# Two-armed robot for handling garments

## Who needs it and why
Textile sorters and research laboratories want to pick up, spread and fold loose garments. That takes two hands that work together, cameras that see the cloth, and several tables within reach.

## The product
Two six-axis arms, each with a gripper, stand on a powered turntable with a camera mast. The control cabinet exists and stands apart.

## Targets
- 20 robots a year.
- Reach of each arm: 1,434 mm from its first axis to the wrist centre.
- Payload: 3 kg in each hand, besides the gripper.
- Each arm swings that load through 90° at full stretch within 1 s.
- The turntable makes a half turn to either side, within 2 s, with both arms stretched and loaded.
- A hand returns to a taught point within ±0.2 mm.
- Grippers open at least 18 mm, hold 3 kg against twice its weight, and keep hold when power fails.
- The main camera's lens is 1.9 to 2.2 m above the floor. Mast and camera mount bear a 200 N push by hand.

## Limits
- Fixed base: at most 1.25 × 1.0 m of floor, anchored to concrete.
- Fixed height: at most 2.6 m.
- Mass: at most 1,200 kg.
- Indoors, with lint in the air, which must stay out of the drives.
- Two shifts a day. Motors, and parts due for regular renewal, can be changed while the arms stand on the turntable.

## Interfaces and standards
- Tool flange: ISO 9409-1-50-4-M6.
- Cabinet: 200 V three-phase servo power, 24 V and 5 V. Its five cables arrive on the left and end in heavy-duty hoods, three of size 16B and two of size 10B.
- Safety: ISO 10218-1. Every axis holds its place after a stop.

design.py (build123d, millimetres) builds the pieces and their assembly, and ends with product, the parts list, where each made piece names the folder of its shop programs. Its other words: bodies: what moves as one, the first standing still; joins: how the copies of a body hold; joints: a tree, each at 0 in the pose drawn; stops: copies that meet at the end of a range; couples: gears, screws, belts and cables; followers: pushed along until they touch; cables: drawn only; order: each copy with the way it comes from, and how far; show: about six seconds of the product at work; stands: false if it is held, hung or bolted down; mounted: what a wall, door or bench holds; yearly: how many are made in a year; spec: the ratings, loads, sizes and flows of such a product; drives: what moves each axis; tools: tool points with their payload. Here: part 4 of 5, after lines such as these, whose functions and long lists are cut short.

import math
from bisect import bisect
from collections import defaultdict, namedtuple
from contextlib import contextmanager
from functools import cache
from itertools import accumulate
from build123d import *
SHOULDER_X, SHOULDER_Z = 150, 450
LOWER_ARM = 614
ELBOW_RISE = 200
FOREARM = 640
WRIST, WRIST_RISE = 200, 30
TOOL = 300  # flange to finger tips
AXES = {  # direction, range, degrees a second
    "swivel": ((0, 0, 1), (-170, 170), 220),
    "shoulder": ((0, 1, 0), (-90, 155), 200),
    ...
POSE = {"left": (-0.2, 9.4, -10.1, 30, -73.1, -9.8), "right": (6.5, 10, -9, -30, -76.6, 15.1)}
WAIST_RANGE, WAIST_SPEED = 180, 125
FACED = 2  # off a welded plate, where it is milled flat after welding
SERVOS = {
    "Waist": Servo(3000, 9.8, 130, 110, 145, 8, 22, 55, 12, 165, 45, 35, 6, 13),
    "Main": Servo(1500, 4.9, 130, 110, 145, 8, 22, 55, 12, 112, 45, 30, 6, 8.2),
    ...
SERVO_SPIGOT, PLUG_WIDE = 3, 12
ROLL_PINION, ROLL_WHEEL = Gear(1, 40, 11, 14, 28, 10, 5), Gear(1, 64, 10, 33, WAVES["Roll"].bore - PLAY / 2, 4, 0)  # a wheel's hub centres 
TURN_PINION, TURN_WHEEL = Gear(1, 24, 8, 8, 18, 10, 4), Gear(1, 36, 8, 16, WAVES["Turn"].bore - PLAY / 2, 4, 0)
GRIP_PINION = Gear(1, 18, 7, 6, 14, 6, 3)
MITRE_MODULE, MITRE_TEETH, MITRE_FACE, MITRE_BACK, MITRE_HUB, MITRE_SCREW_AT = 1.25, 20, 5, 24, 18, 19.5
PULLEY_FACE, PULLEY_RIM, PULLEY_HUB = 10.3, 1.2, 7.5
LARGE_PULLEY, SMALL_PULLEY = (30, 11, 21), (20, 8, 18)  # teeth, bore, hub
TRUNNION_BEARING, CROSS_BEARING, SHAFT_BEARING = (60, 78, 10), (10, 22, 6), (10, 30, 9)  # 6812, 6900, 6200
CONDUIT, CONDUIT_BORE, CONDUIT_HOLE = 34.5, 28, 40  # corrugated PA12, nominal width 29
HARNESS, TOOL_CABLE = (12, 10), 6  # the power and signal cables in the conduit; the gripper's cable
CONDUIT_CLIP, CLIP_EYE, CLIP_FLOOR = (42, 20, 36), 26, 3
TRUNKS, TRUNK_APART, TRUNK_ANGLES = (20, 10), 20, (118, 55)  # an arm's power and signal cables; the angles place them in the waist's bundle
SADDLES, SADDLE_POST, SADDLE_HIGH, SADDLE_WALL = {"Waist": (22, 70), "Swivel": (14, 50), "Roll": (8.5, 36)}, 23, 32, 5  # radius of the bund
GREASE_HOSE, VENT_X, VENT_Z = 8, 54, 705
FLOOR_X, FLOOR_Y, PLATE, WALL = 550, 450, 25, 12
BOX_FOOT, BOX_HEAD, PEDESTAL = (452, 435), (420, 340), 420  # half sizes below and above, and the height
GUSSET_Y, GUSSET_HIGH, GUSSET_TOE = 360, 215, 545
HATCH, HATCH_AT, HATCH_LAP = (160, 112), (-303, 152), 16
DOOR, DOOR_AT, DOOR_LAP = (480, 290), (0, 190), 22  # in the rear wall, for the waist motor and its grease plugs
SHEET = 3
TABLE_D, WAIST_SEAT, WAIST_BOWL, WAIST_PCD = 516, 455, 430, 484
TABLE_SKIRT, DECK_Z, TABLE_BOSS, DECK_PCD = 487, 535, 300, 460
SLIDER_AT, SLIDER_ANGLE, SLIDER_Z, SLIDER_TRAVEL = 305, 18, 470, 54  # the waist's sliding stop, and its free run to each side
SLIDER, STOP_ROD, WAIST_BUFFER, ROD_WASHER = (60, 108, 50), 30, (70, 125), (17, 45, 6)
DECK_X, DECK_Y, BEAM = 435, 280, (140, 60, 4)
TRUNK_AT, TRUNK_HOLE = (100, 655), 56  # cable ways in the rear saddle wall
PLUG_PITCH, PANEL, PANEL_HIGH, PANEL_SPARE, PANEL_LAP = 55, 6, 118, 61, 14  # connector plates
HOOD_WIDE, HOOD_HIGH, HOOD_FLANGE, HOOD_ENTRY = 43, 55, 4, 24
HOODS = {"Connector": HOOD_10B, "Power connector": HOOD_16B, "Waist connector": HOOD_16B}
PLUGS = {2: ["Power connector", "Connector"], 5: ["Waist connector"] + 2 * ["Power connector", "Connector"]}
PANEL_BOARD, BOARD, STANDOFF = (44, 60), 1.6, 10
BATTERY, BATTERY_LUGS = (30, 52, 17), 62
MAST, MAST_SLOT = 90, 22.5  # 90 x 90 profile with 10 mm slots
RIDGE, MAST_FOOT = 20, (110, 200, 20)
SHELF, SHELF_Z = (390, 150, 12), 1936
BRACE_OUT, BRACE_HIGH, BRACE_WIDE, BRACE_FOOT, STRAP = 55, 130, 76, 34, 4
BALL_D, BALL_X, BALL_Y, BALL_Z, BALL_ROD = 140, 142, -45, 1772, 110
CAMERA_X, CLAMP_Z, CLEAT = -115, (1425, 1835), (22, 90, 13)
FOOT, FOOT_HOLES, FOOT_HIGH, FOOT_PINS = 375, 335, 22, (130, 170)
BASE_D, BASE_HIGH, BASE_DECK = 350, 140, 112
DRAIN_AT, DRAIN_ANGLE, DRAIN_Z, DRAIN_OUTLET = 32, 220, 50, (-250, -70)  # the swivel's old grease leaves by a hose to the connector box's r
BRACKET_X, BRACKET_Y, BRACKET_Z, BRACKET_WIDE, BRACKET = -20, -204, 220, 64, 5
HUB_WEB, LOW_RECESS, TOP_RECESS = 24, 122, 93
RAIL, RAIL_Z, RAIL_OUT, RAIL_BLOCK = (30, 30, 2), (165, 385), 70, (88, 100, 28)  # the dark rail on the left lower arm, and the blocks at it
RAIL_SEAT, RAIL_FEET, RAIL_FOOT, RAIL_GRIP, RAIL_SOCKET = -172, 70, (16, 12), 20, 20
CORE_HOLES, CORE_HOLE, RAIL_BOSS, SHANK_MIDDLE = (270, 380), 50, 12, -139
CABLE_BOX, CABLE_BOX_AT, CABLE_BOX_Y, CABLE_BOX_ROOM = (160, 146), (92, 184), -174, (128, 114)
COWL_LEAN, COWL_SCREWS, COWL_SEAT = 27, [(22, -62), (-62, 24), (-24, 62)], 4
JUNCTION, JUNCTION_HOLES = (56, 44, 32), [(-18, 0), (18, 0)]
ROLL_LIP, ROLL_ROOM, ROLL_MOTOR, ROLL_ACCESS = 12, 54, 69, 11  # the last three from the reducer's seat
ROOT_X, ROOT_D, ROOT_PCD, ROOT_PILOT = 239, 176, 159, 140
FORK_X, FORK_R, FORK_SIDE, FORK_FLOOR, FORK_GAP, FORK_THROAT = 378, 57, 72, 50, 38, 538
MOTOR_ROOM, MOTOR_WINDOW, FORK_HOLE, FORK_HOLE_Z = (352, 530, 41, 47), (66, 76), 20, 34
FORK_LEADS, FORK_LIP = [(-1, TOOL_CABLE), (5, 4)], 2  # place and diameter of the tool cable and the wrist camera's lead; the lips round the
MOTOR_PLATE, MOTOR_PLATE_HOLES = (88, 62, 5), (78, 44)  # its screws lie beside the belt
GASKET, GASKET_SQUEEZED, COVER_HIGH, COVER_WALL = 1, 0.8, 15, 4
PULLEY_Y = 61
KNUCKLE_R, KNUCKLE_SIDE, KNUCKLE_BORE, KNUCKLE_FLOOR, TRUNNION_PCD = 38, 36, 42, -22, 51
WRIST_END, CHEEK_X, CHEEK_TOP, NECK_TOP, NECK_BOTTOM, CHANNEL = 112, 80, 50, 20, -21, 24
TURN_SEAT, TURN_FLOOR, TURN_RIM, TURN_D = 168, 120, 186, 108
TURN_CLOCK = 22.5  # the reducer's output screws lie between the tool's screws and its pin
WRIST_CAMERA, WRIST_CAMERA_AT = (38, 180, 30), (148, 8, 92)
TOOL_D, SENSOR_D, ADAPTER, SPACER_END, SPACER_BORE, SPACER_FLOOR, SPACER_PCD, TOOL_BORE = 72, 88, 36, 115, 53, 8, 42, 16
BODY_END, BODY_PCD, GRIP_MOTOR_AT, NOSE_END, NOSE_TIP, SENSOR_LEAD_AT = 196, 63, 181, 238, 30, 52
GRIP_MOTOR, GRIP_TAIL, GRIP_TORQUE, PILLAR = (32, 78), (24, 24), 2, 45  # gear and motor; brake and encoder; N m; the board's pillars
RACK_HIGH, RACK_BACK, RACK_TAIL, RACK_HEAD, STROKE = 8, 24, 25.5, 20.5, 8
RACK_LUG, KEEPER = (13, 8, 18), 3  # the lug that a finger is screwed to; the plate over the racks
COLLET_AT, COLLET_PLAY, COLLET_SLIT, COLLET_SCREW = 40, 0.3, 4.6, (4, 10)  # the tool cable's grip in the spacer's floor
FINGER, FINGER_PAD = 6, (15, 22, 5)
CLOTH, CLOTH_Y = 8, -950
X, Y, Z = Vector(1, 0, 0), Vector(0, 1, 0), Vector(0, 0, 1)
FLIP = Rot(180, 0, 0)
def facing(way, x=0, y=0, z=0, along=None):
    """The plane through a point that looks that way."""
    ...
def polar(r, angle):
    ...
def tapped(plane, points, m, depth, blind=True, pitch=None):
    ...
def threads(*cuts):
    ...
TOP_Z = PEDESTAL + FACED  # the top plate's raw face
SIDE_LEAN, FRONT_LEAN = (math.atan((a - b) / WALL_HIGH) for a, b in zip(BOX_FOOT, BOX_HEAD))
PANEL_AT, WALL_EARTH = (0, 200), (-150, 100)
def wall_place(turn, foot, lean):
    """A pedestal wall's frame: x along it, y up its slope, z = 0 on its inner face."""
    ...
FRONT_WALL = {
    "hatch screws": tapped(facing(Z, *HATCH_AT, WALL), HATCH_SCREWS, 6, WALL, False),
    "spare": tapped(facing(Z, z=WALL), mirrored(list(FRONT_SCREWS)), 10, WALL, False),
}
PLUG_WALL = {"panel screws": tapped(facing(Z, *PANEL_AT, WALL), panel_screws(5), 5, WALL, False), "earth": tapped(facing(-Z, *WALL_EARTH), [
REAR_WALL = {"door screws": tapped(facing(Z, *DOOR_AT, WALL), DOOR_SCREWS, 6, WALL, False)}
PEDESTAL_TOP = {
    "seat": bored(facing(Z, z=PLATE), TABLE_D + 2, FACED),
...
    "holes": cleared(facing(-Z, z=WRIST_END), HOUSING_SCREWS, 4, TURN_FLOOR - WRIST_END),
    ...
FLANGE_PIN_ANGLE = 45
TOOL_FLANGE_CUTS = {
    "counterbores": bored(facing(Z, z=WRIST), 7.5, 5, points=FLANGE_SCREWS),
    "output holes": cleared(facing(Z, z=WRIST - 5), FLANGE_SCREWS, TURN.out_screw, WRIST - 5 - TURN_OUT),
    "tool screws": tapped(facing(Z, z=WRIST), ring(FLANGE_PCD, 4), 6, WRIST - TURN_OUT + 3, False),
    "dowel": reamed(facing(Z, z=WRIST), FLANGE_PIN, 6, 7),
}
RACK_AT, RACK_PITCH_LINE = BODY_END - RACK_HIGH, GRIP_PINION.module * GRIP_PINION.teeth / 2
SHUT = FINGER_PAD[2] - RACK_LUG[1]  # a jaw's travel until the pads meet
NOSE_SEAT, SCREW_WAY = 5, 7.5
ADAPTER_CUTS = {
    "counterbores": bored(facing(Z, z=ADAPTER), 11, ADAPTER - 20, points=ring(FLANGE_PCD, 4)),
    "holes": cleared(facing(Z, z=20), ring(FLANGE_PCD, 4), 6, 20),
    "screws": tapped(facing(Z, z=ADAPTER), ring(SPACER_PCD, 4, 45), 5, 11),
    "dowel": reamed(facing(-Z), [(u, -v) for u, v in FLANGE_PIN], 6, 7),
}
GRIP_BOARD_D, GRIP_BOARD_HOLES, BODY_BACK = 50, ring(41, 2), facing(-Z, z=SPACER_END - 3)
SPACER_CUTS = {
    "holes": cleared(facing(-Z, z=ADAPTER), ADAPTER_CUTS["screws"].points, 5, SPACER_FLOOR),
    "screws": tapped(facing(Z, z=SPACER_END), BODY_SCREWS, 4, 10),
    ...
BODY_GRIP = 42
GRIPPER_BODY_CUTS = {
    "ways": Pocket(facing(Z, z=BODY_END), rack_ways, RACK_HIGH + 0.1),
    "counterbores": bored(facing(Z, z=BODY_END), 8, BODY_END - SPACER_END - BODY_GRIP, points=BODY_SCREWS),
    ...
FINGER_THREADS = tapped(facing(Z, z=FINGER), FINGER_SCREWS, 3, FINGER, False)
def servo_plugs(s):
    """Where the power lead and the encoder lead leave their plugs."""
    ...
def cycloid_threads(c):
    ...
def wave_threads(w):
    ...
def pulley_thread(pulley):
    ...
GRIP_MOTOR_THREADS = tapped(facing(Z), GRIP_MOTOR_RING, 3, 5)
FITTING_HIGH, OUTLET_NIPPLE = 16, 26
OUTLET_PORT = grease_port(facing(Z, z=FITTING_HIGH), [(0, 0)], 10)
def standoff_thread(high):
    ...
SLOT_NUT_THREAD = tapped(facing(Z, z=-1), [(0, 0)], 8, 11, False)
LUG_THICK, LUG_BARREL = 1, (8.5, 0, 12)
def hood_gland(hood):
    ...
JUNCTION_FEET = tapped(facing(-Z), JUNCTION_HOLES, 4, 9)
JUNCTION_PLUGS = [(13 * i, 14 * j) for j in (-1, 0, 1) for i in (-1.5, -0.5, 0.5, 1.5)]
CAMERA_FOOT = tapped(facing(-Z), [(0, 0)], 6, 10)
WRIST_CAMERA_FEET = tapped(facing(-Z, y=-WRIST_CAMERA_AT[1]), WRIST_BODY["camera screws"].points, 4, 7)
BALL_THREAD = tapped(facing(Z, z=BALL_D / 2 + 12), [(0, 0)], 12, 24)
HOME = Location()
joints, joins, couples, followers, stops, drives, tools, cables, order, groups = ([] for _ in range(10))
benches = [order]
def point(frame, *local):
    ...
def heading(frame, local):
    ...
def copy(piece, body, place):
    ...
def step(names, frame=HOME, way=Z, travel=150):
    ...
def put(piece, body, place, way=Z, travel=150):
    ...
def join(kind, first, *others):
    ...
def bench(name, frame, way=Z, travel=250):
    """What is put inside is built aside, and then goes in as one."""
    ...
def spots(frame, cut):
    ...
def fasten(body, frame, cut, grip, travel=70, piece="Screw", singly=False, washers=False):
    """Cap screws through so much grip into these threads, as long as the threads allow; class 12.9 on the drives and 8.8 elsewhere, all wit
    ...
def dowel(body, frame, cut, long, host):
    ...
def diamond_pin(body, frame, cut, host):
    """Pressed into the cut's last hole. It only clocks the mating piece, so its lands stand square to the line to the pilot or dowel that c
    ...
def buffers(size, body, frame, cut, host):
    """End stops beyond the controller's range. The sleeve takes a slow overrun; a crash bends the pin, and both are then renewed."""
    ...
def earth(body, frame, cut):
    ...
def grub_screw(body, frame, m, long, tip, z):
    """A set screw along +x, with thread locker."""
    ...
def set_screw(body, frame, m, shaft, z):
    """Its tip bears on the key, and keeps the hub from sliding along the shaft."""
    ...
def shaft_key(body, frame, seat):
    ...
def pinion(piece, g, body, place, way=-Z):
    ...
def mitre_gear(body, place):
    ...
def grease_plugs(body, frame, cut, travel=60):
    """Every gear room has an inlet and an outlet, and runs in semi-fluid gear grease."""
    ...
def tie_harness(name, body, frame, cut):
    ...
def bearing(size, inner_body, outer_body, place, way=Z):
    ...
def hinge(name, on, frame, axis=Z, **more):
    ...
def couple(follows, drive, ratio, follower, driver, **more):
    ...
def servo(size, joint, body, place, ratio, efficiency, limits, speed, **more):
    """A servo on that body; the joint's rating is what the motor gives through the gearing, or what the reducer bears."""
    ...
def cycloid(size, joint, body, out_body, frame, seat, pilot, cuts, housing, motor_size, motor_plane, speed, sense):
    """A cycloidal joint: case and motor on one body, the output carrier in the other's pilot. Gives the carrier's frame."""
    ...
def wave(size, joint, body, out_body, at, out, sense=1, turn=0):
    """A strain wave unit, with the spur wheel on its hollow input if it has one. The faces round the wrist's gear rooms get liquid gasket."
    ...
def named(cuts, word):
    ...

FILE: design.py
def board(piece, body, frame, holes, post="Standoff", high=STANDOFF):
    step([copy(post, body, frame * Pos(*p)) for p in holes], frame)
    put(piece, body, frame * Pos(0, 0, high))
    fasten(body, frame, standoff_thread(high)._replace(points=holes), BOARD, 120)

def connector_panel(piece, plugs, name, body, at):
    plug_x, boards, battery_x = panel_layout(plugs)
    with bench(f"{name} connector plate", at):
        put(piece, body, at)
        step([copy(plug, body, at * Pos(x, 0, PANEL)) for x, plug in zip(plug_x, PLUGS[plugs])], at)
        fasten(body, at, panel_cuts(plugs)["plug screws"]._replace(depth=PANEL - 1), HOOD_FLANGE)
        for card, x in boards.items():
            board(card, body, at * Pos(x, 0) * FLIP, PANEL_BOARD_HOLES)
        put("Battery", body, at * Pos(battery_x, 0) * FLIP)
        fasten(body, at, tapped(facing(-Z, battery_x), BATTERY_HOLES, 3, PANEL, False), SHEET)


def arm_frames(side):
    offsets = [(0, 0, 0), (SHOULDER_X, 0, SHOULDER_Z), (0, 0, LOWER_ARM), (0, 0, ELBOW_RISE), (FOREARM, 0, 0), (0, 0, WRIST_RISE)]
    frames = [arm_foot(1 if side == "right" else -1)]
    for offset, (axis, _, _), angle in zip(offsets, AXES.values(), POSE[side]):
        frames.append(frames[-1] * Pos(*offset) * Rot(*(angle * a for a in axis)))
    return frames


def arm_bodies(side):
    return ["torso"] + [f"{side} {link}" for link in ("head", "lower arm", "elbow housing", "forearm", "wrist", "hand")]


PLUG_WALL_AT = wall_place(-90, BOX_FOOT[0], SIDE_LEAN)
PEDESTAL_PANEL = PLUG_WALL_AT * Pos(*PANEL_AT, WALL)


def assemble_pedestal():
    """MAG fillet welds throughout."""
    front_at, rear_at, top_at = wall_place(0, BOX_FOOT[1], FRONT_LEAN), wall_place(180, BOX_FOOT[1], FRONT_LEAN), Pos(0, 0, TOP_Z - PLATE)
    floor = put("Floor plate", "frame", HOME)
    front = join("weld", put("Front wall", "frame", front_at), floor)
    left = join("weld", put("Plug wall", "frame", PLUG_WALL_AT), floor, front)
    right = join("weld", put("Side wall", "frame", wall_place(90, BOX_FOOT[0], SIDE_LEAN)), floor, front)
    rear = join("weld", put("Rear wall", "frame", rear_at), floor, left, right)
    top = join("weld", put("Pedestal top", "frame", top_at), front, left, right, rear)
    rod_at = facing(Vector(*polar(1, SLIDER_ANGLE - 90)), *polar(SLIDER_AT, SLIDER_ANGLE), SLIDER_Z, (*polar(1, SLIDER_ANGLE), 0)).location
    rod_ends = [rod_at * Rot(0, turn, 0) for turn in (0, 180)]
    for end in rod_ends:
        join("weld", put("Stop cheek", "frame", end * Pos(0, 0, CHEEK_AT), Y), top)
    for turn, wall in ((0, right), (180, left)):
        for y in (-GUSSET_Y, GUSSET_Y):
            join("weld", put("Gusset", "frame", Rot(0, 0, turn) * facing(-Y, BOX_FOOT[0], y + WALL / 2, PLATE).location, X), floor, wall)
    put("Hatch", "frame", front_at * Pos(*HATCH_AT, WALL))
    fasten("frame", front_at, FRONT_WALL["hatch screws"], SHEET)
    fasten("frame", front_at, FRONT_WALL["spare"], 0, piece="Bright screw")
    connector_panel("Pedestal connector plate", 5, "pedestal", "frame", PEDESTAL_PANEL)
    fasten("frame", PLUG_WALL_AT, PLUG_WALL["panel screws"], PANEL)
    earth("frame", PLUG_WALL_AT, PLUG_WALL["earth"])
    order[-2:] = [{"put": s["put"], "path": [heading(PLUG_WALL_AT, -Z * BOX_HEAD[0]), (0, 0, PEDESTAL)]} for s in order[-2:]]  # through the open top
    hinge("waist", "frame", Pos(0, 0, WAIST_SEAT), moves="torso", range=[-WAIST_RANGE, WAIST_RANGE])
    pads = [put("Waist buffer", "frame", end * Pos(0, 0, BUFFER_AT), Y) for end in rod_ends]
    slider = put("Stop slider", "waist stop", rod_at, Y)
    join("press", put("Stop rod", "frame", rod_at, travel=2 * ROD_END + 20), *pads)
    for cut in ROD_THREADS:  # drawn up, they make both cheeks share a blow
        put("Rod washer", "frame", *spots(rod_at, cut), travel=40)
        fasten("frame", rod_at, cut, ROD_WASHER[2])
    joints.append({"name": "waist stop", "type": "slide", "on": "frame", "moves": "waist stop", "at": point(rod_at, 0, 0, 0), "axis": heading(rod_at, Z), "range": [-SLIDER_TRAVEL, SLIDER_TRAVEL]})
    stops.extend({"joint": "waist stop", "at": s * SLIDER_TRAVEL, "between": [slider, pad]} for s, pad in zip((1, -1), pads))
    dowel("frame", top_at, PEDESTAL_TOP["dowels"], 40, top)
    with bench("waist drive", HOME, travel=450):
        housing = put("Waist housing", "frame", HOME)
        reducer = cycloid("Waist", "waist", "frame", "torso", HOME, WAIST_CASE, TURNTABLE["pilot"].plane.location, WAIST_HOUSING, housing, "Waist", WAIST_MOTOR, WAIST_SPEED, 1)
        tie_harness("Waist", "frame", HOME, WAIST_HOUSING["saddle screw"])
    fasten("frame", top_at, PEDESTAL_TOP["screws"], WAIST_HOUSING["holes"].depth)
    with bench("turntable", HOME):
        table = join("press", put("Turntable", "torso", HOME), put("Waist pipe", "torso", Pos(0, 0, WAIST_OUT) * FLIP))
        diamond_pin("torso", HOME, TURNTABLE["dowel"], table)
        dowel("torso", HOME, TURNTABLE["deck dowel"], 40, table)
    fasten("torso", reducer, cycloid_threads(WAIST), TURNTABLE["output holes"].depth - TURNTABLE["spot faces"].depth)
    put("Hose fitting", "torso", *spots(HOME, TURNTABLE["vent"]))
    put("Service cover", "frame", rear_at * Pos(*DOOR_AT, WALL))
    fasten("frame", rear_at, REAR_WALL["door screws"], SHEET)
    return slider


def assemble_torso(slider):
    beams_at = [Pos(0, s * (DECK_Y - BEAM[0] / 2), DECK_TOP + BEAM[1] / 2) for s in (-1, 1)]
    with bench("torso", HOME):
        deck = put("Deck", "torso", Pos(0, 0, DECK_UNDER))
        walls = [join("weld", put(piece, "torso", facing(-Y, 0, y, DECK_TOP).location, Y), deck) for piece, y in (("Front saddle", WALL - SADDLE_Y), ("Rear saddle", SADDLE_Y))]
        beams = [join("weld", put("Deck beam", "torso", at, travel=250), deck, wall) for at, wall in zip(beams_at, walls)]
        for turn in (0, 180):
            join("weld", put("Deck end", "torso", Rot(0, 0, turn) * facing(X, SADDLE_X, 0, DECK_TOP).location), deck, *beams)
        pads = [join("weld", put("Arm pad", "torso", arm_foot(s) * PAD_UNDER), *walls) for s in (1, -1)]
        join("weld", put("Ridge plate", "torso", Pos(0, 0, PAD_INNER.Z)), *walls)
        fasten("torso", beams_at[0], BEAM_SPARE._replace(depth=12), 0, piece="Bright screw")
        dog = put("Stop dog", "torso", Pos(0, 0, DECK_UNDER) * DECK["dog screws"].plane.location)
        fasten("torso", Pos(0, 0, DECK_UNDER), DECK["dog screws"], PLATE - DOG_CUTS["counterbores"].depth)
    fasten("torso", HOME, TURNTABLE["deck screws"], PLATE - FACED, 260)
    followers.append({"joint": "waist stop", "between": [slider, dog], "pushed": True})
    grips = step([copy("Trunk grommet" if s else "Mast lead grommet", "torso", facing(Y, s * TRUNK_AT[0], SADDLE_Y - WALL, TRUNK_AT[1]).location) for s in (-1, 0, 1)], way=Y, travel=40)
    join("press", walls[1], *grips)
    outlet = facing(Y, VENT_X, SADDLE_Y, VENT_Z).location
    put("Grease outlet", "torso", outlet)
    grease_plugs("torso", outlet, OUTLET_PORT)
    for s, pad in zip((1, -1), pads):
        dowel("torso", arm_foot(s) * PAD_UNDER, ARM_PAD["dowels"], 40, pad)


def assemble_wrist(side, body, frame, hand_frame):
    """From the cross shaft a mitre pair turns the long shaft, and a spur pair the flange unit's hollow input."""
    wrist, hand = arm_bodies(side)[5:]
    joint, shaft = f"{side} turn", f"{side} long shaft"
    phase = 180 / MITRE_TEETH
    along, axis = frame * facing(X).location * Rot(0, 0, phase), frame * facing(X, z=WRIST_RISE).location
    with bench(shaft, along):
        spindle = put("Long shaft", shaft, along)
        for z, way in ((SHAFT_SEAT, -Z), (WRIST_END - SHAFT_BEARING[2], Z)):
            join("press", bearing(SHAFT_BEARING, shaft, wrist, along * Pos(0, 0, z), way)[0], spindle)
        put("Wave washer", wrist, along * Pos(0, 0, SPRING_SEAT), -Z, 40)
        mitre = mitre_gear(shaft, along)
        shaft_key(shaft, along, LONG_SHAFT_CUTS["pinion's keyway"])
        small = pinion("Turn pinion", TURN_PINION, shaft, along * Pos(0, 0, TURN_GEARS) * FLIP)
    hinge(shaft, wrist, along * Pos(0, 0, SHAFT_SEAT))
    dowel(wrist, frame, WRIST_BODY["housing dowels"]._replace(points=HOUSING_DOWELS[:1]), 12, body)
    diamond_pin(wrist, frame, WRIST_BODY["housing dowels"], body)
    with bench(f"{joint} housing", axis):
        join("press", put("Turn housing", wrist, axis), put("Turn lip seal", wrist, axis * Pos(0, 0, WRIST_END), -Z))
        for port in TURN_PORTS.values():
            grease_plugs(wrist, axis, port["grease"])
    fasten(wrist, frame, WRIST_BODY["housing screws"], TURN_FLOOR - WRIST_END, 100)
    with bench(f"{joint} reducer", axis):
        wheel = wave("Turn", joint, wrist, hand, axis * Pos(0, 0, TURN_SEAT), hand_frame * facing(X, TURN_SEAT).location * Rot(0, 0, TURN_CLOCK), turn=270 + ((90 - phase) * TURN_PINION.teeth + 180) / TURN_WHEEL.teeth)
    couple(shaft, f"{joint} input", -TURN_WHEEL.teeth / TURN_PINION.teeth, small, wheel)
    fasten(wrist, axis, TURN_HOUSING_CUTS["case screws"], TURN.flange)
    return mitre


def assemble_forearm(side, frame, wrist_frame, hand_frame):
    forearm, wrist = arm_bodies(side)[4:6]
    bend, turn, cross = f"{side} bend", f"{side} turn", f"{side} cross shaft"
    put("Forearm", forearm, frame)
    put("Twin fork grommet" if side == "right" else "Fork grommet", forearm, frame * facing(X, MOTOR_ROOM[1], 0, FORK_HOLE_Z).location, travel=40)
    knuckle = put("Wrist body", wrist, wrist_frame, X)
    reducer, across = frame * facing(Y, FOREARM, -FORK_FLOOR - BEND.flange).location, wrist_frame * facing(Y).location
    output = across * Pos(0, 0, BEND_OUT - BEND.out)
    wave("Bend", bend, forearm, wrist, reducer, output, -1)
    fasten(forearm, frame, FOREARM_CUTS["case screws"], BEND.flange)
    fasten(wrist, output, wave_threads(BEND), KNUCKLE_FLOOR - BEND_OUT, 140)
    grease_plugs(wrist, wrist_frame, WRIST_BODY["grease"])
    driven = assemble_wrist(side, knuckle, wrist_frame, hand_frame)
    with bench(f"{side} trunnion", across):
        trunnion = join("press", put("Trunnion", wrist, across), put("Cross shaft lip seal", wrist, across * Pos(0, 0, SEAL_BACK) * FLIP, -Z))
        join("press", bearing(TRUNNION_BEARING, wrist, forearm, across * Pos(0, 0, FORK_FLOOR - TRUNNION_BEARING[2]), -Z)[0], trunnion)
        with bench(cross, across, -Z):
            spindle = put("Cross shaft", cross, across)
            rings = [bearing(CROSS_BEARING, cross, wrist, across * Pos(0, 0, TRUNNION_IN))]
            mitre = mitre_gear(cross, across)
        rings.append(bearing(CROSS_BEARING, cross, wrist, across * Pos(0, 0, TRUNNION_END - CROSS_BEARING[2])))
        for inner, outer in rings:  # the outer rings slide to their places in retaining compound
            join("press", inner, spindle)
            join("glue", outer, trunnion)
        shaft_key(cross, across, CROSS_SHAFT_CUTS["pulley's keyway"])
    hinge(cross, wrist, across * Pos(0, 0, TRUNNION_IN))
    couple(cross, f"{side} long shaft", -1, mitre, driven)
    fasten(wrist, wrist_frame, WRIST_BODY["trunnion screws"], TRUNNION_END - KNUCKLE_SIDE)
    step_up = SMALL_PULLEY[0] / LARGE_PULLEY[0]
    for name, joint, way, x, unit, ratio, pulley, shaft, at, more in (
        ("Bend", bend, -Y, BEND_MOTOR_X, BEND, 1, LARGE_PULLEY, f"{bend} input", frame * facing(-Y, FOREARM).location, {}),
        ("Turn", turn, Y, TURN_MOTOR_X, TURN, step_up * TURN_WHEEL.teeth / TURN_PINION.teeth, SMALL_PULLEY, cross, across, {"with": bend}),
    ):
        middle = frame * facing(way, x).location
        motor = middle * Pos(0, 0, FORK_FLOOR)
        with bench(f"{joint} motor", motor):
            put("Motor plate", forearm, motor)
            servo("Wrist", joint, forearm, motor, unit.ratio * ratio, 0.7, (unit.rated, unit.peak), AXES[name.lower()][2], **more)
            fasten(forearm, motor, MOTOR_PLATE_CUTS["motor screws"], SERVOS["Wrist"].flange, 120)
        fasten(forearm, frame, FOREARM_CUTS[f"{name.lower()} plate screws"], MOTOR_PLATE[2])
        wheels = []
        for size, body, place in ((LARGE_PULLEY, f"{joint} rotor", middle), (pulley, shaft, at)):
            wheels.append(put(f"Pulley {size[0]}T", body, place * Pos(0, 0, PULLEY_Y), travel=40))
            set_screw(body, place, pulley_thread(size).d, size[1], PULLEY_Y + PULLEY_LONG - PULLEY_HUB / 2)
        belt = copy(f"{name} belt", forearm, middle * Pos(0, 0, PULLEY_Y + PULLEY_RIM + PULLEY_FACE / 2))
        benches[-1].append({"put": [belt], "in_place": "wound"})  # it slides on together with its two pulleys
        couples.append({"follows": f"{joint} rotor", "drive": shaft, "between": wheels, "belt": belt})


def assemble_roll_drive(side):
    """Case, reducer and motor, with the forearm on the output."""
    elbow, forearm, wrist, hand = arm_frames(side)[3:]
    housing, arm = arm_bodies(side)[3:5]
    joint = f"{side} roll"
    case, output = elbow * facing(X, ROLL_SEAT, 0, ELBOW_RISE).location, forearm * facing(X, ROLL_SEAT).location
    motor, spur = case * ROLL_FLANGE_FACE.location * FLIP, ROLL_WHEEL.teeth / ROLL_PINION.teeth
    join("press", put("Roll case", housing, case), put("Roll lip seal", housing, case * Pos(0, 0, -ROLL_MOTOR), -Z))
    grease_plugs(housing, case, ROLL_CASE_CUTS["grease"])
    with bench(f"{joint} reducer", case):
        wheel = wave("Roll", joint, housing, arm, case, output, turn=180 / ROLL_WHEEL.teeth)
    fasten(housing, case, ROLL_CASE_CUTS["case screws"], ROLL.flange)
    with bench(f"{joint} motor", motor, -Z):
        servo("Roll", joint, housing, motor, ROLL.ratio * spur, 0.7, (ROLL.rated, ROLL.peak), AXES["roll"][2])
        small = pinion("Roll pinion", ROLL_PINION, f"{joint} rotor", motor * Pos(0, 0, SERVOS["Roll"].reach) * FLIP)
    couple(f"{joint} rotor", f"{joint} input", -spur, small, wheel)
    fasten(housing, case, ROLL_CASE_CUTS["motor screws"], SERVOS["Roll"].flange, 160)
    put("Roll flange", arm, output)
    fasten(arm, output, wave_threads(ROLL), ROLL_FLANGE_CUTS["output holes"].depth)
    put("Roll pipe", arm, output)
    fasten(arm, output, ROLL_FLANGE_CUTS["pipe screws"], ROLL_LINER_HOLES.depth)
    tie_harness("Roll", arm, output, ROLL_FLANGE_CUTS["saddle screw"])
    with bench(arm, forearm, X):
        assemble_forearm(side, forearm, wrist, hand)
    fasten(arm, forearm, FOREARM_CUTS["root screws"], ROLL_FLANGE_CUTS["root holes"].depth, 260)
    tie_harness("Roll", housing, case, ROLL_CASE_CUTS["saddle screw"])


def assemble_gripper(side):
    hand, flange = arm_bodies(side)[6], arm_frames(side)[6] * facing(X).location
    at, joint = flange * Pos(0, 0, WRIST), f"{side} grip"
    with bench(f"{side} tool flange", flange):
        disc = put("Tool flange", hand, flange)
        join("press", put("Turn pipe", hand, flange), disc)
    fasten(hand, flange * Pos(0, 0, TURN_SEAT) * Rot(0, 0, TURN_CLOCK), wave_threads(TURN), TOOL_FLANGE_CUTS["output holes"].depth)
    with bench(f"{side} tool adapter", at, travel=150):  # the pin stays with the tool, and leaves the flange's hole free for another's; glue spares the sensor a press
        adapter = put("Force sensor" if side == "right" else "Tool adapter", hand, at)
        join("glue", put("Tool pin", hand, spots(at, ADAPTER_CUTS["dowel"])[0] * Rot(0, 0, -FLANGE_PIN_ANGLE), travel=50), adapter)
    fasten(hand, flange, TOOL_FLANGE_CUTS["tool screws"]._replace(depth=WRIST - TURN_OUT), ADAPTER_CUTS["holes"].depth)
    spacer = put("Bright tool spacer" if side == "right" else "Tool spacer", hand, at)
    fasten(hand, at, ADAPTER_CUTS["screws"], SPACER_FLOOR, 110)
    put("Cable collet", hand, at)
    join("press", put("Sensor grommet" if side == "right" else "Blind grommet", hand, at * facing(X, SPACER_BORE / 2, 0, SENSOR_LEAD_AT).location, travel=30), spacer)
    motor, feed = at * Pos(0, 0, GRIP_MOTOR_AT), math.radians(RACK_PITCH_LINE)
    jaws = {f"{side} jaw {k + 1}": at * Rot(0, 0, 180 * k) * Pos(0, 0, RACK_AT) for k in (0, 1)}
    with bench(f"{side} gripper", at, travel=60):  # tool cable and sensor lead are drawn out to the spacer's mouth, plugged in there, and drawn back
        put("Gripper body", hand, at)
        unit = step([copy("Gripper motor", hand, motor), copy("Gripper motor shaft", joint, motor)], at, -Z)
        fasten(hand, motor, GRIP_MOTOR_THREADS, GRIPPER_BODY_CUTS["motor holes"].depth)
        wheel = pinion("Grip pinion", GRIP_PINION, joint, at * Pos(0, 0, RACK_AT + 0.5), Z)
        for jaw, rack in jaws.items():
            couple(jaw, joint, feed, put("Rack", jaw, rack), wheel)
        put("Rack keeper", hand, at * Pos(0, 0, BODY_END))
        fasten(hand, at, GRIPPER_BODY_CUTS["keeper screws"], KEEPER)
        for jaw, rack in jaws.items():
            finger = rack * facing(-Y, y=RACK_LUG[1] + FINGER).location
            blade = put("Finger", jaw, finger, Y)
            fasten(jaw, finger, FINGER_THREADS, RACK_LUG[1])
            join("glue", put("Finger pad", jaw, finger * Pos(0, TOOL - RACK_AT - FINGER_PAD[1] / 2, FINGER), Y), blade)
        put("Gripper nose", hand, at, travel=120)
        fasten(hand, at, GRIPPER_BODY_CUTS["nose screws"], KEEPER + NOSE_SEAT, piece="Bright screw")
        board("Gripper board", hand, at * BODY_BACK.location, GRIP_BOARD_HOLES, "Board pillar", PILLAR)
    fasten(hand, at, SPACER_CUTS["screws"], BODY_GRIP, 110, "Bright screw")
    grub_screw(hand, at, *COLLET_SCREW, (TOOL_BORE - COLLET_PLAY) / 2, COLLET_AT)
    hinge(joint, hand, motor, range=[SHUT / feed, STROKE / feed])
    drives.append({"joint": joint, "by": unit, "rated": GRIP_TORQUE, "peak": GRIP_TORQUE, "speed": 300, "brake": True})
    for jaw, rack in jaws.items():
        joints.append({"name": jaw, "type": "slide", "on": hand, "moves": jaw, "at": point(rack, RACK_BACK - 8, 0, RACK_HIGH / 2), "axis": heading(rack, Y), "range": [SHUT, STROKE]})
    tools.append({"on": disc, "at": point(at, 0, 0, TOOL), "payload_kg": 3})


def assemble_arm(side):
    frames, links = arm_frames(side), arm_bodies(side)
    base, head, lower, elbow, forearm, wrist, _ = frames
    centres = [(0, 0, SWIVEL_CASE.origin.Z), (0, SHOULDER_CASE.origin.Y, 0), (0, ELBOW_CASE.origin.Y, 0), (ROLL_SEAT, 0, 0), (0, 0, 0), (TURN_SEAT, 0, 0)]
    for k, ((name, (axis, (low, high), _)), angle) in enumerate(zip(AXES.items(), POSE[side])):
        hinge(f"{side} {name}", links[k], frames[k + 1] * Pos(*centres[k]), axis, moves=links[k + 1], range=[low - angle, high - angle])
    with bench(f"{side} base and head", base):
        casting = put("Swivel head", links[1], head)
        swivel = cycloid("Swivel", f"{side} swivel", links[1], links[0], head, SWIVEL_CASE, base * ARM_BASE["pilot"].plane.location, named(SWIVEL_HEAD, "swivel"), casting, "Main", SWIVEL_MOTOR, AXES["swivel"][2], 1)
        shoulder = cycloid("Shoulder", f"{side} shoulder", links[1], links[2], head, SHOULDER_CASE, lower * LOW_FACE.location, named(SWIVEL_HEAD, "shoulder"), casting, "Main", SHOULDER_FLANGE, AXES["shoulder"][2], -1)
        buffers("Main", links[1], head, SWIVEL_HEAD["buffers"], casting)
        put("Conduit bracket", links[1], head * BRACKET_AT)
        put("Conduit grommet", links[1], head * CONDUIT_EYE, travel=40)
        fasten(links[1], head, SWIVEL_HEAD["bracket screws"], BRACKET)
        tie_harness("Swivel", links[1], head, SWIVEL_HEAD["saddle screw"])
        with bench(f"{side} base", base, -Z):
            foot = join("press", put("Arm base", links[0], base), put("Swivel pipe", links[0], base * Pos(0, 0, SWIVEL_OUT)))
            diamond_pin(links[0], base, ARM_BASE["dowel"], foot)
            buffers("Main", links[0], base, ARM_BASE["buffer"], foot)
            put("Hose fitting", links[0], base * DRAIN.location)
            put("Grease outlet", links[0], base * OUTLET_SEAT.location)
            grease_plugs(links[0], base * OUTLET_SEAT.location, OUTLET_PORT)
            earth(links[0], base, ARM_BASE["earth"])
            connector_panel("Arm connector plate", 2, side, links[0], base * BASE_REAR.location)
            fasten(links[0], base, ARM_BASE["panel screws"], PANEL)
        fasten(links[0], swivel, cycloid_threads(SWIVEL), SWIVEL_OUT - BASE_DECK - 2, 160, washers=True)
        tie_harness("Swivel", links[0], base, ARM_BASE["saddle screw"])
    fasten(links[0], base * PAD_UNDER, ARM_PAD["screws"], FOOT_HIGH, singly=True, washers=True)
    with bench(links[2], lower, -Y, 60):
        link = put("Lower arm", links[2], lower)
        for hub in ("shoulder", "elbow"):
            diamond_pin(links[2], lower, LOWER_ARM_CUTS[f"{hub} dowel"], link)
        step([copy("Conduit clip", links[2], at) for at in spots(lower, LOWER_ARM_CUTS["clip screws"])], lower, Y, 90)
        fasten(links[2], lower, LOWER_ARM_CUTS["clip screws"]._replace(depth=13), CLIP_FLOOR, 100)
        for hub in ("shoulder", "elbow"):
            grease_plugs(links[2], lower, LOWER_ARM_CUTS[f"{hub} grease"])
    fasten(links[2], shoulder, cycloid_threads(SHOULDER), HUB_WEB, washers=True)
    with bench(f"{side} upper arm", elbow, Y, 80):
        casting = put("Elbow housing", links[3], elbow)
        carrier = cycloid("Elbow", f"{side} elbow", links[3], links[2], elbow, ELBOW_CASE, lower * TOP_FACE.location, ELBOW_HOUSING, casting, "Elbow", ELBOW_FLANGE, AXES["elbow"][2], -1)
        buffers("Elbow", links[3], elbow, ELBOW_HOUSING["buffers"], casting)
        with bench(f"{side} roll drive", elbow, X, 300):
            assemble_roll_drive(side)
        fasten(links[3], elbow, ELBOW_HOUSING["barrel screws"], ROLL_LIP, singly=True)
    fasten(links[2], carrier, cycloid_threads(ELBOW), HUB_WEB, washers=True)
    put("Lead grommet", links[3], elbow * LEAD_HOLE.offset(-31).location, travel=50)
    put("Conduit gland", links[3], elbow * Pos(CONDUIT_X, CONDUIT_Y, GLAND_Z), -Y, 50)
    put("Elbow cowl", links[3], elbow, Y, 170)
    fasten(links[3], elbow, ELBOW_HOUSING["cowl screws"], COWL_SEAT, 170)
    lid = elbow * BOX_FACE.location
    with bench(f"{side} cable box lid", lid):
        put("Cable box lid", links[3], lid)
        put("Harness junction", links[3], lid * JUNCTION_AT * FLIP)
        fasten(links[3], lid * JUNCTION_AT * FLIP, JUNCTION_FEET, SHEET)
    fasten(links[3], elbow, ELBOW_HOUSING["lid screws"], SHEET)
    for name in ("bend", "turn"):
        screws = FOREARM_CUTS[f"{name} cover screws"]
        put("Cover gasket", links[4], forearm * screws.plane.location)
        put("Forearm cover", links[4], forearm * screws.plane.offset(GASKET_SQUEEZED).location)
        fasten(links[4], forearm, screws, GASKET_SQUEEZED + COVER_SEAT)
    assemble_gripper(side)
    if side == "left":
        with bench("side rail", lower, -Y):
            put("Side rail", links[2], lower * Pos(0, RAIL_SEAT - RAIL_OUT), -Y)
            for z, along in zip(RAIL_Z, (X, -X)):
                put("Rail block", links[2], lower * facing(-Y, 0, RAIL_SEAT, z, along).location, -Y, 40)
        step([copy("Rail sleeve", links[2], at) for at in spots(lower, LOWER_ARM_CUTS["rail screws"])], lower, -Y, 120)
        fasten(links[2], lower, LOWER_ARM_CUTS["rail screws"], RAIL_GRIP, 120)
    else:
        with bench("wrist camera", wrist):
            put("Camera bracket", links[5], wrist)
            put("Wrist camera", links[5], wrist * Pos(*WRIST_CAMERA_AT))
            fasten(links[5], wrist * Pos(*WRIST_CAMERA_AT), WRIST_CAMERA_FEET, SHEET)
        fasten(links[5], wrist, WRIST_BODY["camera screws"], SHEET)

def assemble_mast():
    foot, mast, shelf = Pos(0, 0, MAST_Z - MAST_FOOT[2]), Pos(0, 0, MAST_Z), Pos(0, 0, SHELF_Z)
    braces = [Rot(0, 0, turn) * Pos(MAST / 2, 0, SHELF_Z) for turn in (0, 180)]
    cleats = [facing(-Y, 0, -MAST / 2, z, Z).location for z in CLAMP_Z]
    feet = [brace * facing(X, z=BRACE_SCREW_Z, along=Z).location for brace in braces]
    nuts = SLOT_NUT_THREAD._replace(points=SLOT_PAIR)
    with bench("mast", HOME, travel=300):
        put("Mast", "torso", mast)
        put("Mast foot", "torso", foot, -Z)
        fasten("torso", mast, MAST_PORTS, MAST_FOOT[2] - MAST_FOOT_CUTS["counterbores"].depth)
        step([copy("Slot nut", "torso", at * Pos(*p)) for at in cleats[:1] + feet for p in SLOT_PAIR], travel=950)
        step([copy("Slot nut", "torso", cleats[1] * Pos(*p)) for p in SLOT_PAIR], travel=950)
        for brace, at in zip(braces, feet):
            put("Brace", "torso", brace, X)
            fasten("torso", at, nuts, STRAP + 1)
        with bench("shelf", HOME, travel=650):
            put("Shelf", "torso", shelf)
            put("Shelf grommet", "torso", shelf * Pos(*SHELF_LEAD.points[0]), travel=40)
            for piece, at in (("Mast camera", shelf * Pos(CAMERA_X, -50, SHELF[2])), ("Small camera", shelf * Pos(0, SMALL_CAMERA_Y) * FLIP)):
                put(piece, "torso", at)
                fasten("torso", at, CAMERA_FOOT, SHELF[2])
        fasten("torso", shelf, SHELF_CUTS["braces"], STRAP)
        put("Ball rod", "torso", shelf * Pos(BALL_X, BALL_Y, SHELF[2]), -Z)
        put("Lock nut", "torso", shelf * Pos(BALL_X, BALL_Y) * FLIP)
        put("Lock nut", "torso", *spots(Pos(BALL_X, BALL_Y, BALL_Z), BALL_THREAD), -Z)
        put("Ball", "torso", Pos(BALL_X, BALL_Y, BALL_Z), -Z)
        for at in cleats:
            put("Mast cleat", "torso", at)
            fasten("torso", at, nuts, 14)
    fasten("torso", Pos(0, 0, PAD_INNER.Z), RIDGE_PLATE["screws"], MAST_FOOT[2], singly=True)


assemble_torso(assemble_pedestal())
for arm_side in ("right", "left"):
    assemble_arm(arm_side)
assemble_mast()
put("Sweater", "right jaw 1", Pos(0, CLOTH_Y), -Z)


# ---------------------------------------------------------------- Cables
BEND_RADIUS = 5  # diameters, where there is room
BATTERY_IN, BATTERY_OUT, MOTOR_OUT, ENCODER_IN, SENSOR_IN = (10, -12), (-10, 12), (-12.5, -6.5), (-12.5, 6.5), (12, 0)  # sockets on the boards
FUSED_LINES = [(0, -22), (0, 22)]  # the fuse board's sockets, for the left and the right gripper


def leg(body, frame, *points):
    return [(body, Vector(point(frame, *p))) for p in points]


def course(d, path):
    """Straight legs with an arc at each corner, as (body, point, direction)."""
    points = [p for _, p in path]
    spans = [b - a for a, b in zip(points, points[1:])]
    ways = [span.normalized() for span in spans]
    turns = [0, *(math.tan(math.radians(u.get_angle(v)) / 2) for u, v in zip(ways, ways[1:])), 0]
    through = [(path[0][0], points[0], ways[0])]
    for k, ((body, p), u, v) in enumerate(zip(path[1:], ways, ways[1:]), 1):
        if turns[k] < 0.06:
            through.append((body, p, u + v))
            continue
        radius = min(BEND_RADIUS * d, *(0.96 * spans[i].length / (turns[i] + turns[i + 1]) for i in (k - 1, k)))
        crown = [(body, p + (v - u).normalized() * radius * (math.hypot(1, turns[k]) - 1), u + v)] * (turns[k] > 0.5)
        through += [(body, p - u * radius * turns[k], u), *crown, (body, p + v * radius * turns[k], v)]
    return [(body, p, way.normalized()) for body, p, way in through] + [(path[-1][0], points[-1], ways[-1])]


def beside(through, side):
    """A course that keeps its distance from another, without twist; side leads from the other's end to its own."""
    shifted = []
    for body, p, way in through[::-1]:
        if shifted:
            middle = (way + shifted[-1][2]).normalized()
            side -= middle * 2 * side.dot(middle)
        shifted.append((body, p + side, way))
    return shifted[::-1]


def lay(d, through, finish="black rubber"):
    cables.append({"d": d, "finish": finish, "through": [[body, tuple(p), tuple(way)] for body, p, way in through]})


def cable(d, path, finish="black rubber"):
    lay(d, course(d, path), finish)


def into_servo(size, body, motor, k, straight):
    """The last leg to a servo's power plug (k = 0) or encoder plug (k = 1)."""
    x, y, z = servo_plugs(SERVOS[size])[k]
    return leg(body, motor, (x - straight, y, z), (x, y, z))


def from_panel(body, panel, plugs, k, y, straight):
    x = panel_layout(plugs)[0][k]
    return leg(body, panel, (x, y, PANEL - 12), (x, y, -straight))


def into_board(body, panel, plugs, name, at, high):
    return leg(body, panel * Pos(panel_layout(plugs)[1][name], 0) * FLIP, (*at, high), (*at, STANDOFF + BOARD))


def battery_leads(body, panel, plugs, encoders):
    """From the battery to its board, and on to the plug at which the encoders' leads begin."""
    battery_x = panel_layout(plugs)[2]
    cable(3, leg(body, panel, (battery_x, 12, -BATTERY[2]), (battery_x, 12, -38)) + into_board(body, panel, plugs, "Battery board", BATTERY_IN, 38))
    cable(3, from_panel(body, panel, plugs, PLUGS[plugs].index(encoders), -20, 38) + into_board(body, panel, plugs, "Battery board", BATTERY_OUT, 38))


def earth_lead(body, panel, plugs, frame, cut):
    lug = spots(frame, cut)[0] * Pos(*LUG_BARREL)
    cable(4, from_panel(body, panel, plugs, 0, -25, 36) + leg(body, lug, (0, 0, 24), (0, 0, 0)), "green plastic")


def wire_torso():
    def up_the_waist(plug, y, low, spot):
        lane = -170 - spot[0]
        return from_panel("frame", PEDESTAL_PANEL, 5, plug, y, 120 - 15 * plug) + leg("frame", HOME, (-200 - 20 * plug, lane, low), (spot[0], lane, low), (*spot, low), (*spot, WAIST_FLOOR - SADDLE_HIGH)) + leg("torso", HOME, (*spot, DECK_Z))

    def through_the_saddle(spot, x, under=0):
        return leg("torso", HOME, (*spot, hole_z - under), (x, SADDLE_Y - 48, hole_z), (x, SADDLE_Y - WALL, hole_z), (x, SADDLE_Y + 3, hole_z))

    battery_leads("frame", PEDESTAL_PANEL, 5, "Waist connector")
    for plug, at, high in zip((2, 4), FUSED_LINES, (40, 50)):  # OPEN and SHUT go from the plug's contacts to their fuses, and back into the trunk
        cable(4, from_panel("frame", PEDESTAL_PANEL, 5, plug, -at[1], high) + into_board("frame", PEDESTAL_PANEL, 5, "Fuse board", at, high))
    earth_lead("frame", PEDESTAL_PANEL, 5, PLUG_WALL_AT, PLUG_WALL["earth"])
    for k, d in enumerate((14, 6)):
        cable(d, from_panel("frame", PEDESTAL_PANEL, 5, 0, 12 - 24 * k, 60) + into_servo("Waist", "frame", WAIST_MOTOR.location * FLIP, k, 60))
    cable(GREASE_HOSE, leg("torso", HOME, (VENT_X, 0, TURNTABLE["vent"].plane.origin.Z + FITTING_HIGH), (VENT_X, 0, VENT_Z), (VENT_X, SADDLE_Y - OUTLET_NIPPLE, VENT_Z)), "white plastic")
    hole_x, hole_z = TRUNK_AT
    for s in (-1, 1):
        panel = arm_foot(s) * BASE_REAR.location
        for k, d in enumerate(TRUNKS):
            spot, x = polar(SADDLES["Waist"][0] - d / 2, 90 - s * TRUNK_ANGLES[k]), s * hole_x + TRUNK_APART * (0.5 - k)
            gland = panel * Pos(panel_layout(2)[0][k], 0, PANEL) * Pos(*hood_gland(HOODS[PLUGS[2][k]]))
            way_out = through_the_saddle(spot, x, 65 * k) + leg("torso", HOME, (x, SADDLE_Y + 50, hole_z))
            cable(d, up_the_waist(2 + s + k, 8, 250 - 25 * k, spot) + way_out + leg("torso", gland, (0, -72, 0), (0, 0, 0)))
        spot, face = (s * MAST_LEAD, SADDLES["Waist"][0] - 4), (s * MAST_LEAD_X, -(MAST + MAST_LEAD - LEAD_SQUEEZE) / 2)
        to_mast = through_the_saddle(spot, spot[0]) + leg("torso", HOME, (spot[0], SADDLE_Y + 45, hole_z), (s * 54, SADDLE_Y + 45, MAST_Z + 30), (s * 54, -58, MAST_Z + 70), (*face, MAST_Z + 260), (*face, MAST_Z + 280), (*face, CLAMP_Z[0]), (*face, CLAMP_Z[1] + 24))
        top = SHELF_Z + SHELF[2]
        to_mast_camera = [(face[0], -60, SHELF_Z - 25), (face[0], -60, top + 30), (CAMERA_X + 30, -100, top + 30), (CAMERA_X - 125, -80, top + 25), (CAMERA_X - 125, -50, top + 97), (CAMERA_X - 31, -50, top + 97)]
        to_small_camera = [(64, SMALL_CAMERA_Y, SHELF_Z - 14), (16, SMALL_CAMERA_Y, SHELF_Z - 14)]
        cable(MAST_LEAD, up_the_waist(3 + s, -10, 205, spot) + to_mast + leg("torso", HOME, *(to_small_camera if s > 0 else to_mast_camera)))


def wire_arm(side):
    frames, links = arm_frames(side), arm_bodies(side)
    base, head, _, elbow, forearm, _, hand = frames
    panel, tool = base * BASE_REAR.location, hand * facing(X, WRIST).location

    def on(k, *points):
        return leg(links[k], frames[k], *points)

    def up_the_swivel(d, plug, y, angle):
        spot, low_tie, high_tie = polar(SADDLES["Swivel"][0] - d / 2, angle), ARM_BASE["saddle screw"].plane.origin.Z - SADDLE_HIGH, SWIVEL_HEAD["saddle screw"].plane.origin.Z + SADDLE_HIGH
        return from_panel("torso", panel, 2, plug, y, 60) + on(0, (*spot, 46 + y / 2), (*spot, low_tie)) + on(1, (*spot, high_tie), (*spot, SWIVEL_TOP + 62))

    def from_junction(k):
        u, v = JUNCTION_PLUGS[k]
        return on(3, *((JUNCTION_X + u, y, CABLE_BOX_AT[1] + v) for y in (CABLE_BOX_Y + JUNCTION[2] + PLUG_WIDE, -85)))

    def through_the_roll(d, k, angle):
        """The bundle is tied to a saddle at each end of the roll pipe."""
        y, z = polar(SADDLES["Roll"][0] - d / 2, angle)
        return from_junction(k) + on(3, *((x, y, ELBOW_RISE + z) for x in (JUNCTION_X + JUNCTION_PLUGS[k][0], ROLL_SEAT - ROLL_MOTOR - SADDLE_HIGH))) + on(4, (ROOT_X + SADDLE_POST, y, z), (ROOT_X + 55, y, z))

    def out_of_the_fork(d, k, angle, y):
        """The loop over the knuckle slides in the fork's grommet as the wrist bends, and is left free to take the flange's twist."""
        return through_the_roll(d, k, angle) + on(4, (355, y - 4, 35), (440, y + 6, 38), (505, y + 6, 38), (FORK_THROAT - 16, y, FORK_HOLE_Z), (FORK_THROAT + 32, y, FORK_HOLE_Z), (FOREARM - 34, y, 72)) + on(5, (-48, y, 54))

    battery_leads("torso", panel, 2, "Connector")
    earth_lead("torso", panel, 2, base, ARM_BASE["earth"])
    drain, outlet = DRAIN.origin, OUTLET_SEAT.origin
    cable(GREASE_HOSE, on(0, drain - Z * FITTING_HIGH, (drain.X, drain.Y, DRAIN_Z), (*DRAIN_OUTLET, DRAIN_Z), outlet - Z * OUTLET_NIPPLE), "white plastic")
    # The conduit runs from the bracket past the shoulder's axis, through the lower arm, past the elbow's axis and into the cable box.
    # Its bow at the elbow is the slack that the forearm takes up as it rises.
    conduit = course(CONDUIT, leg(links[1], head * CONDUIT_EYE, (0, 0, -12), (0, 0, 0), (0, 0, 134))
                     + on(2, (5, -231, 36), (0, SHANK_MIDDLE, 227), (0, SHANK_MIDDLE, 438), (0, -204, 499))
                     + on(3, (1, -214, -10), *((CONDUIT_X, CONDUIT_Y, z) for z in (71, GLAND_Z + 4, CONDUIT_END))))
    lay(CONDUIT, conduit)
    for k in (0, 1):  # power with brake, and encoder
        d = (8, 6)[k]
        cable(d, up_the_swivel(d, k, 16, (90, 140)[k]) + into_servo("Main", links[1], head * SWIVEL_MOTOR.location * FLIP, k, 65))
        cable(d, up_the_swivel(d, k, 2, (30, 340)[k]) + on(1, (22, 95, SWIVEL_TOP + 62 - 12 * k)) + into_servo("Main", links[1], head * SHOULDER_FLANGE.location * FLIP, k, 70))
        d = HARNESS[k]
        inside = beside(conduit, Vector(heading(elbow, X)) * (0.5 - k) * (CONDUIT_BORE - d - 4))
        (_, mouth, way_in), (_, end, way_out) = inside[0], inside[-1]
        ahead = course(d, up_the_swivel(d, k, -12, (280, 195)[k]) + on(1, (-4 - 14 * k, -72, SWIVEL_TOP + 62)) + [(links[1], mouth - way_in * 26), (links[1], mouth)])
        lay(d, ahead[:-1] + inside + [(links[3], end + way_out * (CABLE_BOX_AT[1] - JUNCTION[1] / 2 - CONDUIT_END), way_out)])
        x = LEAD_HOLE.origin.X - 5 + 10 * k
        loop = on(3, (x, -20, LEAD_HOLE.origin.Z), (x, 126, LEAD_HOLE.origin.Z), (x, 126, 105))
        cable((7, 5)[k], from_junction(1 + k) + loop + into_servo("Elbow", links[3], elbow * ELBOW_FLANGE.location * FLIP, k, 22))
        roll_motor = elbow * facing(X, ROLL_SEAT, 0, ELBOW_RISE).location * ROLL_FLANGE_FACE.location * FLIP
        cable((6, 5)[k], from_junction(9 - k) + into_servo("Roll", links[3], roll_motor, k, 45))
        bend_motor, turn_motor = (forearm * facing(way, x, way.Y * FORK_FLOOR).location for way, x in ((-Y, BEND_MOTOR_X), (Y, TURN_MOTOR_X)))
        cable(5, through_the_roll(5, (7, 4)[k], (180, 0)[k]) + on(4, (360, (-11, 11)[k], 34.5)) + into_servo("Wrist", links[4], bend_motor, k, 30))
        cable(5, through_the_roll(5, 5 + k, (300, 240)[k]) + on(4, (335, (7, -12)[k], -15)) + into_servo("Wrist", links[4], turn_motor, k, (18, 10)[k]))
    board_at = BODY_BACK.origin.Z - PILLAR - BOARD
    cable(TOOL_CABLE, out_of_the_fork(TOOL_CABLE, 10, 120, FORK_LEADS[0][0]) + on(5, (16, 0, 64), (64, 0, WRIST_RISE), (WRIST_END, 0, WRIST_RISE)) + leg(links[6], tool, (0, 0, COLLET_AT), (0, 0, board_at)))
    for x, y in (MOTOR_OUT, ENCODER_IN):
        cable(3, leg(links[6], tool, *((bow * x, -bow * y, z) for bow, z in ((1, board_at + BOARD), (1, board_at + 12), (1.2, board_at + 22), (1, board_at + 32), (1, GRIP_MOTOR_AT - GRIP_MOTOR[1])))))
    if side == "right":
        x, _, z = WRIST_CAMERA_AT
        cable(4, out_of_the_fork(4, 11, 60, FORK_LEADS[1][0]) + on(5, (4, 6, 104), (90, 6, z + 15), (x - WRIST_CAMERA[0] / 2, 6, z + 15)))
        cable(4, leg(links[6], tool, (SENSOR_D / 2, 0, 16), (104, 0, 16), (104, 0, SENSOR_LEAD_AT + 18), (62, 0, SENSOR_LEAD_AT), (*SENSOR_IN, SENSOR_LEAD_AT), (*SENSOR_IN, board_at)))


wire_torso()
for arm_side in ("right", "left"):
    wire_arm(arm_side)


def arm_move(side, *angles):
    return {f"{side} {name}": angle for name, angle in zip(AXES, angles)}


SHOW = [
    {"move": {"waist": -60, "left grip": 45}, "seconds": 0.8},
    {"move": arm_move("left", -12, 0, 6, 0, 0, 0), "seconds": 0.5},
    {"move": {"waist": 20, **arm_move("left", -35, -15, 20, -50, 40, 90), **arm_move("right", 0, -8, 28, -10, -15, 10)}, "seconds": 1.2},
    {"move": {"waist": 120, **arm_move("left", -25, 15, 10, 20, 20, -110), **arm_move("right", 20, 22, 30, 10, -10, -25)}, "seconds": 1.4},
    {"move": {"waist": 0, **arm_move("left", -12, 0, 6, 0, 0, 0), **arm_move("right", 0, 0, 0, 0, 0, 0)}, "seconds": 1.6},
    {"move": arm_move("left", 0, 0, 0, 0, 0, 0), "seconds": 0.5},
    {"move": {"left grip": 0}, "seconds": 0.3},
]


# ---------------------------------------------------------------- Pieces
BLUE, DARK = "#1f3f8f paint", "#1c1b1f paint"
MADE = [
    ("mild steel S235", BLUE, ["Floor plate", "Front wall", "Rear wall", "Side wall", "Plug wall", "Pedestal top", "Gusset", "Deck", "Deck beam", "Deck end", "Front saddle", "Rear saddle", "Arm pad", "Ridge plate", "Mast foot", "Stop cheek"]),
    ("mild steel S235", "dark grey paint", ["Brace"]),
    ("steel C45", "blackened steel", ["Stop slider", "Stop dog"]),
    ("alloy steel 42CrMo4", "blackened steel", ["Stop rod"]),
    ("mild steel S235", "blackened steel", ["Main stop pin", "Elbow stop pin"]),
    ("mild steel S235", BLUE, ["Service cover", "Pedestal connector plate", "Arm connector plate", "Conduit bracket", "Cable box lid"]),
    ("mild steel S235", DARK, ["Hatch", "Side rail", "Camera bracket"]),
    ("mild steel S235", "zinc steel", ["Motor plate"]),
    ("wear steel 450 HB", "blackened steel", ["Rack keeper"]),
    ("steel C45", "steel", ["Waist pipe", "Swivel pipe", "Roll pipe", "Turn pipe", "Trunnion", "Cross shaft", "Long shaft", "Rack"]),
    ("alloy steel 42CrMo4", "steel", ["Main pinion", "Roll pinion", "Roll wheel", "Turn pinion", "Turn wheel", "Grip pinion"]),
    ("stainless steel 304", "stainless steel", ["Finger"]),
    ("cast iron", "dark grey paint", ["Waist housing"]),
    ("cast iron", BLUE, ["Turntable"]),
    ("aluminium A356", BLUE, ["Arm base", "Swivel head", "Lower arm", "Elbow housing", "Forearm", "Forearm cover"]),
    ("aluminium 6061-T6", BLUE, ["Roll case", "Roll flange", "Turn housing", "Tool flange"]),
    ("aluminium 6061-T6", DARK, ["Wrist body", "Tool adapter", "Mast cleat"]),
    ("aluminium 6061-T6", "#1c1b1f anodised", ["Gripper body"]),
    ("aluminium 6061-T6", "#8a8468 paint", ["Tool spacer"]),
    ("aluminium 6061-T6", "aluminium", ["Shelf"]),
    ("aluminium 6063-T6", "aluminium", ["Mast"]),
    ("PA12", BLUE, ["Elbow cowl"]),
    ("PA12", "black plastic", ["Gripper nose", "Waist saddle", "Swivel saddle", "Roll saddle", "Cable collet", "Rail block"]),
    ("rubber NBR", "black rubber", ["Cover gasket", "Finger pad"]),
    ("FR4", "green plastic", ["Battery board", "Fuse board", "Gripper board"]),
]


def bought(name, material, finish, grams, tapped_holes=(), **more):
    return {"bought": name, "material": material, "finish": finish, "grams": round(grams, 1), **({"threads": threads(*tapped_holes)} if tapped_holes else {}), **more}
